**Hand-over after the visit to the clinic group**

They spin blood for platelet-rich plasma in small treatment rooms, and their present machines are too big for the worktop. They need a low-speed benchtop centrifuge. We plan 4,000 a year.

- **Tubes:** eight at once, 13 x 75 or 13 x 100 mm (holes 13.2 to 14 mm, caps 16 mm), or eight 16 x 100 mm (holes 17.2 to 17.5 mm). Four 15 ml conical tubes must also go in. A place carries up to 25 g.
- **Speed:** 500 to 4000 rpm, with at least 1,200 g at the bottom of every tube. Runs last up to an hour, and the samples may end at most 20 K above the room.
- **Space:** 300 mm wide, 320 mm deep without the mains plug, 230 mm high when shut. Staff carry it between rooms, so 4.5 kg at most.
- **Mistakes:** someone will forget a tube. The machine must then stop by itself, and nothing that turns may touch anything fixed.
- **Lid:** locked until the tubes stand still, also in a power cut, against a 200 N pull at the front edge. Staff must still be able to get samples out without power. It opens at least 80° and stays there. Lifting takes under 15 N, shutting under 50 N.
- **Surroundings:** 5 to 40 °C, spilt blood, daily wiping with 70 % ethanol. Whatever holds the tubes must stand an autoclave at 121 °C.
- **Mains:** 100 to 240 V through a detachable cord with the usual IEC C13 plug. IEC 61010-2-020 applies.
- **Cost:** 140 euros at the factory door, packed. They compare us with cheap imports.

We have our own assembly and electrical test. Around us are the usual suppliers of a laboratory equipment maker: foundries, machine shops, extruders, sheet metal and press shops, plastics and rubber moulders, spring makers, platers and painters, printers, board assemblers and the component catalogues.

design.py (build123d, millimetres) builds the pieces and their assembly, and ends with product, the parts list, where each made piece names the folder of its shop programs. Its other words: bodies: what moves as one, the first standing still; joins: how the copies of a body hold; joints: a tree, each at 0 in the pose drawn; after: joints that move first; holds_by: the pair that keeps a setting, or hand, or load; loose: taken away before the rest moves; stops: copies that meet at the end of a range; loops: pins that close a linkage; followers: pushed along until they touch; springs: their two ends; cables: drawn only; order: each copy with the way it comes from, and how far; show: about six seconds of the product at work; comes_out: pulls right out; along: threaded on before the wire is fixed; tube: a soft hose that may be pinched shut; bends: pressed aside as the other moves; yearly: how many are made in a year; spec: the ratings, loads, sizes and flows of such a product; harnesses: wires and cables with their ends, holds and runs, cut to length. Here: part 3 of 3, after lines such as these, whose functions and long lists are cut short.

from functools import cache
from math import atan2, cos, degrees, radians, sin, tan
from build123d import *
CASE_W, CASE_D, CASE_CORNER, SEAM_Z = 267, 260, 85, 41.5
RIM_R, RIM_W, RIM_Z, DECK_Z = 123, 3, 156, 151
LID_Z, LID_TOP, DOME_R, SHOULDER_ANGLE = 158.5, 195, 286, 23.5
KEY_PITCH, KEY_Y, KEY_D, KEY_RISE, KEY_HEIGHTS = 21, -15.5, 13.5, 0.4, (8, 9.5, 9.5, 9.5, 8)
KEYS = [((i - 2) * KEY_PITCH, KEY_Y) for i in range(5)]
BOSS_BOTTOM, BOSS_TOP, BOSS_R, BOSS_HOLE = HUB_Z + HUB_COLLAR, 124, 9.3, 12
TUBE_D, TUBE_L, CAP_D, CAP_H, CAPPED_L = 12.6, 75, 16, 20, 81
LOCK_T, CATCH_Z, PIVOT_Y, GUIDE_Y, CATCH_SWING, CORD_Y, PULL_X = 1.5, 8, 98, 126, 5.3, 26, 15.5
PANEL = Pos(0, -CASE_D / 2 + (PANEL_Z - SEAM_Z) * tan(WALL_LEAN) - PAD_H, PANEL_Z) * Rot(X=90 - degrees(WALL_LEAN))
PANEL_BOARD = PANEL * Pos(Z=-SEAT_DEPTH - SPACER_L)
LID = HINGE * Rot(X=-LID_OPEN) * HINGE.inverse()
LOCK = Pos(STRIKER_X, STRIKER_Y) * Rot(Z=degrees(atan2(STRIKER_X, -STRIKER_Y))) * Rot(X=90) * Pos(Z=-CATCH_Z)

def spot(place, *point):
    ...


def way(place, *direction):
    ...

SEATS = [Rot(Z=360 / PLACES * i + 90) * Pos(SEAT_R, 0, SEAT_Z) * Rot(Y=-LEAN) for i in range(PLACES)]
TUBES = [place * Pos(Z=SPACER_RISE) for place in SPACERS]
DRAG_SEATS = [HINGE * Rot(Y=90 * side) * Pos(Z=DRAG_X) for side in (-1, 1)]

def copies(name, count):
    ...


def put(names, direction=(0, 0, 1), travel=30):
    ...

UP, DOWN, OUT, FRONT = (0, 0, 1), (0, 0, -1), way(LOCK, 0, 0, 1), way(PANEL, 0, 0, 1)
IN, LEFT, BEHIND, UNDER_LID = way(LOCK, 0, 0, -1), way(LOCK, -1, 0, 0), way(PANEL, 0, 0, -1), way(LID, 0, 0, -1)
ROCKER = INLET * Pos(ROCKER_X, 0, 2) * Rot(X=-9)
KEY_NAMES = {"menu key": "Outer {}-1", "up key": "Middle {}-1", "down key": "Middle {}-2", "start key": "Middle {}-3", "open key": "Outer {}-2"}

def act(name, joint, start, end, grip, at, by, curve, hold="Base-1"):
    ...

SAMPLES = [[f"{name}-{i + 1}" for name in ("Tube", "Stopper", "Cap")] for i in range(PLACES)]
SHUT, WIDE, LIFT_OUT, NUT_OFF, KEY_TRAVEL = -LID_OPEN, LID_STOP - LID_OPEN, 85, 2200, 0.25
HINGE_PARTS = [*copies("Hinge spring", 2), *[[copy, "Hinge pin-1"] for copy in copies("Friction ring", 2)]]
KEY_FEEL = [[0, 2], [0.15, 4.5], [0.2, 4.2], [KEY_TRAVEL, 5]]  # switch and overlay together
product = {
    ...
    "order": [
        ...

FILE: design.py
        {"group": "lock", "steps": [
            {"put": ["Lock frame-1"]}, put(copies("Catch pivot", 2), OUT),
            {"group": "actuator", "steps": [
                {"put": ["Solenoid-1"]}, put("Catch spring-1", LEFT), put("Plunger-1", LEFT, 65),
                {"group": "catch", "steps": [{"put": ["Catch-1"]}, put("Catch cheek-1", IN), put("Catch cheek-2", OUT), put(copies("Cheek pin", 2), OUT)]},
                put("@catch", LEFT), put("Plunger pin-1", OUT)]},
            put("@actuator", OUT), put(copies("Slot washer", 2), UP, 90), put(copies("Solenoid washer", 2), UP, 90), put(copies("Solenoid screw", 2), UP, 90),
            {"put": copies("Catch clip", 2), "path": [way(LOCK, 5.5, 0, 0), way(LOCK, 0, 0, 30)]},
            put(["Lid switch-1", "Switch lever-1"], way(LOCK, 1, 0, 0), 50), put(copies("Switch screw", 2), IN), put(copies("Switch nut", 2), OUT),
            put(copies("Catch switch screw", 2), IN), put(copies("Catch switch spacer", 2), OUT), put(["Catch switch-1", "Catch switch lever-1"], OUT), put(copies("Catch switch nut", 2), OUT)]},
        {"group": "panel", "steps": [
            {"put": ["Panel board-1"]}, put(["LCD-1", *copies("Panel spacer", 3)], FRONT),
            *[put([copy.format("switch"), copy.format("button")], FRONT) for copy in KEY_NAMES.values()]]},
        {"group": "fascia", "steps": [{"put": ["Overlay-1"]}, put("Display window-1", BEHIND)]},
        {"group": "top", "steps": [
            {"put": ["Housing-1"]}, put("@lock", DOWN, 120), put(copies("Lock screw", 2), DOWN, 110),
            {"put": ["@panel"], "path": [way(PANEL, 0, 0, -5), (-4, 0, -12), (-6, 1, -6), (0, 0, -75)]}, put(copies("Panel screw", 3), FRONT), put("@fascia", FRONT)]},
        put("@top", UP, 120), put(copies("Case screw", 4), DOWN, 95), put("Release pull-1", DOWN),  # the cord is knotted under the pull first
        put("Bowl-1", UP, 120), put(copies("Bowl screw", 4), UP, 130), put("Motor boot-1", UP, 120), put("Boot clamp-1", UP, 120), put("Gasket-1"),
        put("Rotor-1", UP, 90), put("Rotor washer-1", UP, 50), put("Rotor nut-1", UP, 50),
        *[put(f"{name}-{i + 1}", way(seat, *UP), 95) for name in ("Sleeve", "Adapter", "Tube spacer") for i, seat in enumerate(SEATS)],
        *[put(sample, way(seat, *UP), 95) for sample, seat in zip(SAMPLES, SEATS)],
        {"group": "cover", "steps": [
            {"put": ["Lid-1"]}, put("Port-1", way(LID, *UP)), put("Striker-1", UNDER_LID), put(copies("Striker screw", 2), UNDER_LID),
            put("Lid liner-1", UNDER_LID, 50), put(copies("Liner screw", 6), UNDER_LID)]},
        *[put(copy, way(seat, *UP)) for copy, seat in zip(copies("Friction ring", 2), DRAG_SEATS)],
        # The springs go in free, and the lid winds them up as it is pressed into line with the pin
        put(copies("Hinge spring", 2)), {"put": ["@cover"], "path": [way(LID, 0, -10, 0), way(LID, 0, 0, 40)]}, put("Hinge pin-1", (1, 0, 0), 110),
    ],

    "spec": {
        "size": [CASE_W, None, None], "grams": 3870, "volts": 230, "watts": 50, "rpm": 4000, "rcf": 1650,
        "mates": [["Adapter-1", "13x75 hole"], ["Adapter-1", "13x100 hole"], ["Sleeve-1", "tube 15 hole"], ["Sleeve-1", "16x100 hole"]],
        "wetted": ["Tube-1", "Stopper-1"], "meets": ["water", "ethanol"], "range_c": [5, 40],
        "work": [{"drive": "plunger", "by": "motor", "out": "catch", "travel": CATCH_SWING, "newtons": 160, "rated": 6}],
        "acts": [
            act("switch on", "rocker", 0, 18, "Rocker-1", spot(ROCKER, 0, -7, 2.9), ["Inlet-1"], [[0, 0], [8, 4], [10, 1], [18, 4]]),
            act("key press", "open key", 0, KEY_TRAVEL, "Outer button-2", spot(PANEL_BOARD, *KEYS[4], KEY_HEIGHTS[0]), ["Outer switch-2"], KEY_FEEL),
            act("raise lid", "lid", 0, WIDE, "Lid-1", spot(LID, 0, -RIM_R, LID_Z + 1), HINGE_PARTS, [[0, 0.1], [WIDE, 0.1]]),
            act("tube from hole", "tube", 0, LIFT_OUT, "Cap-1", spot(TUBES[0], 0, 0, CAPPED_L - 6), [["Tube-1", "Adapter-1"]], [[0, 0.1], [LIFT_OUT, 0.1]]),
            act("adapter from hole", "adapter", 0, LIFT_OUT, "Adapter-1", spot(SEATS[0], 0, 0, 4.5), [["Adapter-1", "Sleeve-1"]], [[0, 0.15], [LIFT_OUT, 0.15]]),
            act("turn rotor", "rotor", 0, 180, "Rotor-1", (0, -58, 138), ["bearings and cogging of the motor"], [[0, 15], [180, 10]]),
            act("lid latch", "lid", 0, SHUT, "Lid-1", spot(LID, 0, -100, 177), [*HINGE_PARTS, ["Lid liner-1", "Gasket-1"]], [[0, 0.5], [-42, 1], [-44, 4], [SHUT, 20]]),
            act("key press", "start key", 0, KEY_TRAVEL, "Middle button-3", spot(PANEL_BOARD, *KEYS[3], KEY_HEIGHTS[1]), ["Middle switch-3"], KEY_FEEL),
            act("rotor fix", "nut", NUT_OFF, 0, "Rotor nut-1", (0, 0, BOSS_TOP + 5), [["Rotor nut-1", "Rotor washer-1"]], [[NUT_OFF, 10], [75, 10], [0, 1600]], "Rotor-1"),
        ],
    },
    "show": [
        {"move": {"lid": WIDE}, "seconds": 0.6}, {"move": {"tube": LIFT_OUT}, "seconds": 0.6}, {"move": {"tube": 0}, "seconds": 0.6},
        {"move": {"rotor": 180}, "seconds": 0.8}, {"move": {"catch": CATCH_SWING}, "seconds": 0.1}, {"move": {"lid": SHUT}, "seconds": 1},
        {"move": {"catch": 0}, "seconds": 0.1}, {"light": True, "seconds": 0.2}, {"move": {"rotor": 1800}, "seconds": 1.2, "steady": True},
        {"move": {"catch": CATCH_SWING}, "seconds": 0.1}, {"move": {"lid": 0}, "seconds": 0.8}, {"move": {"catch": 0}, "seconds": 0.1},
    ],
}
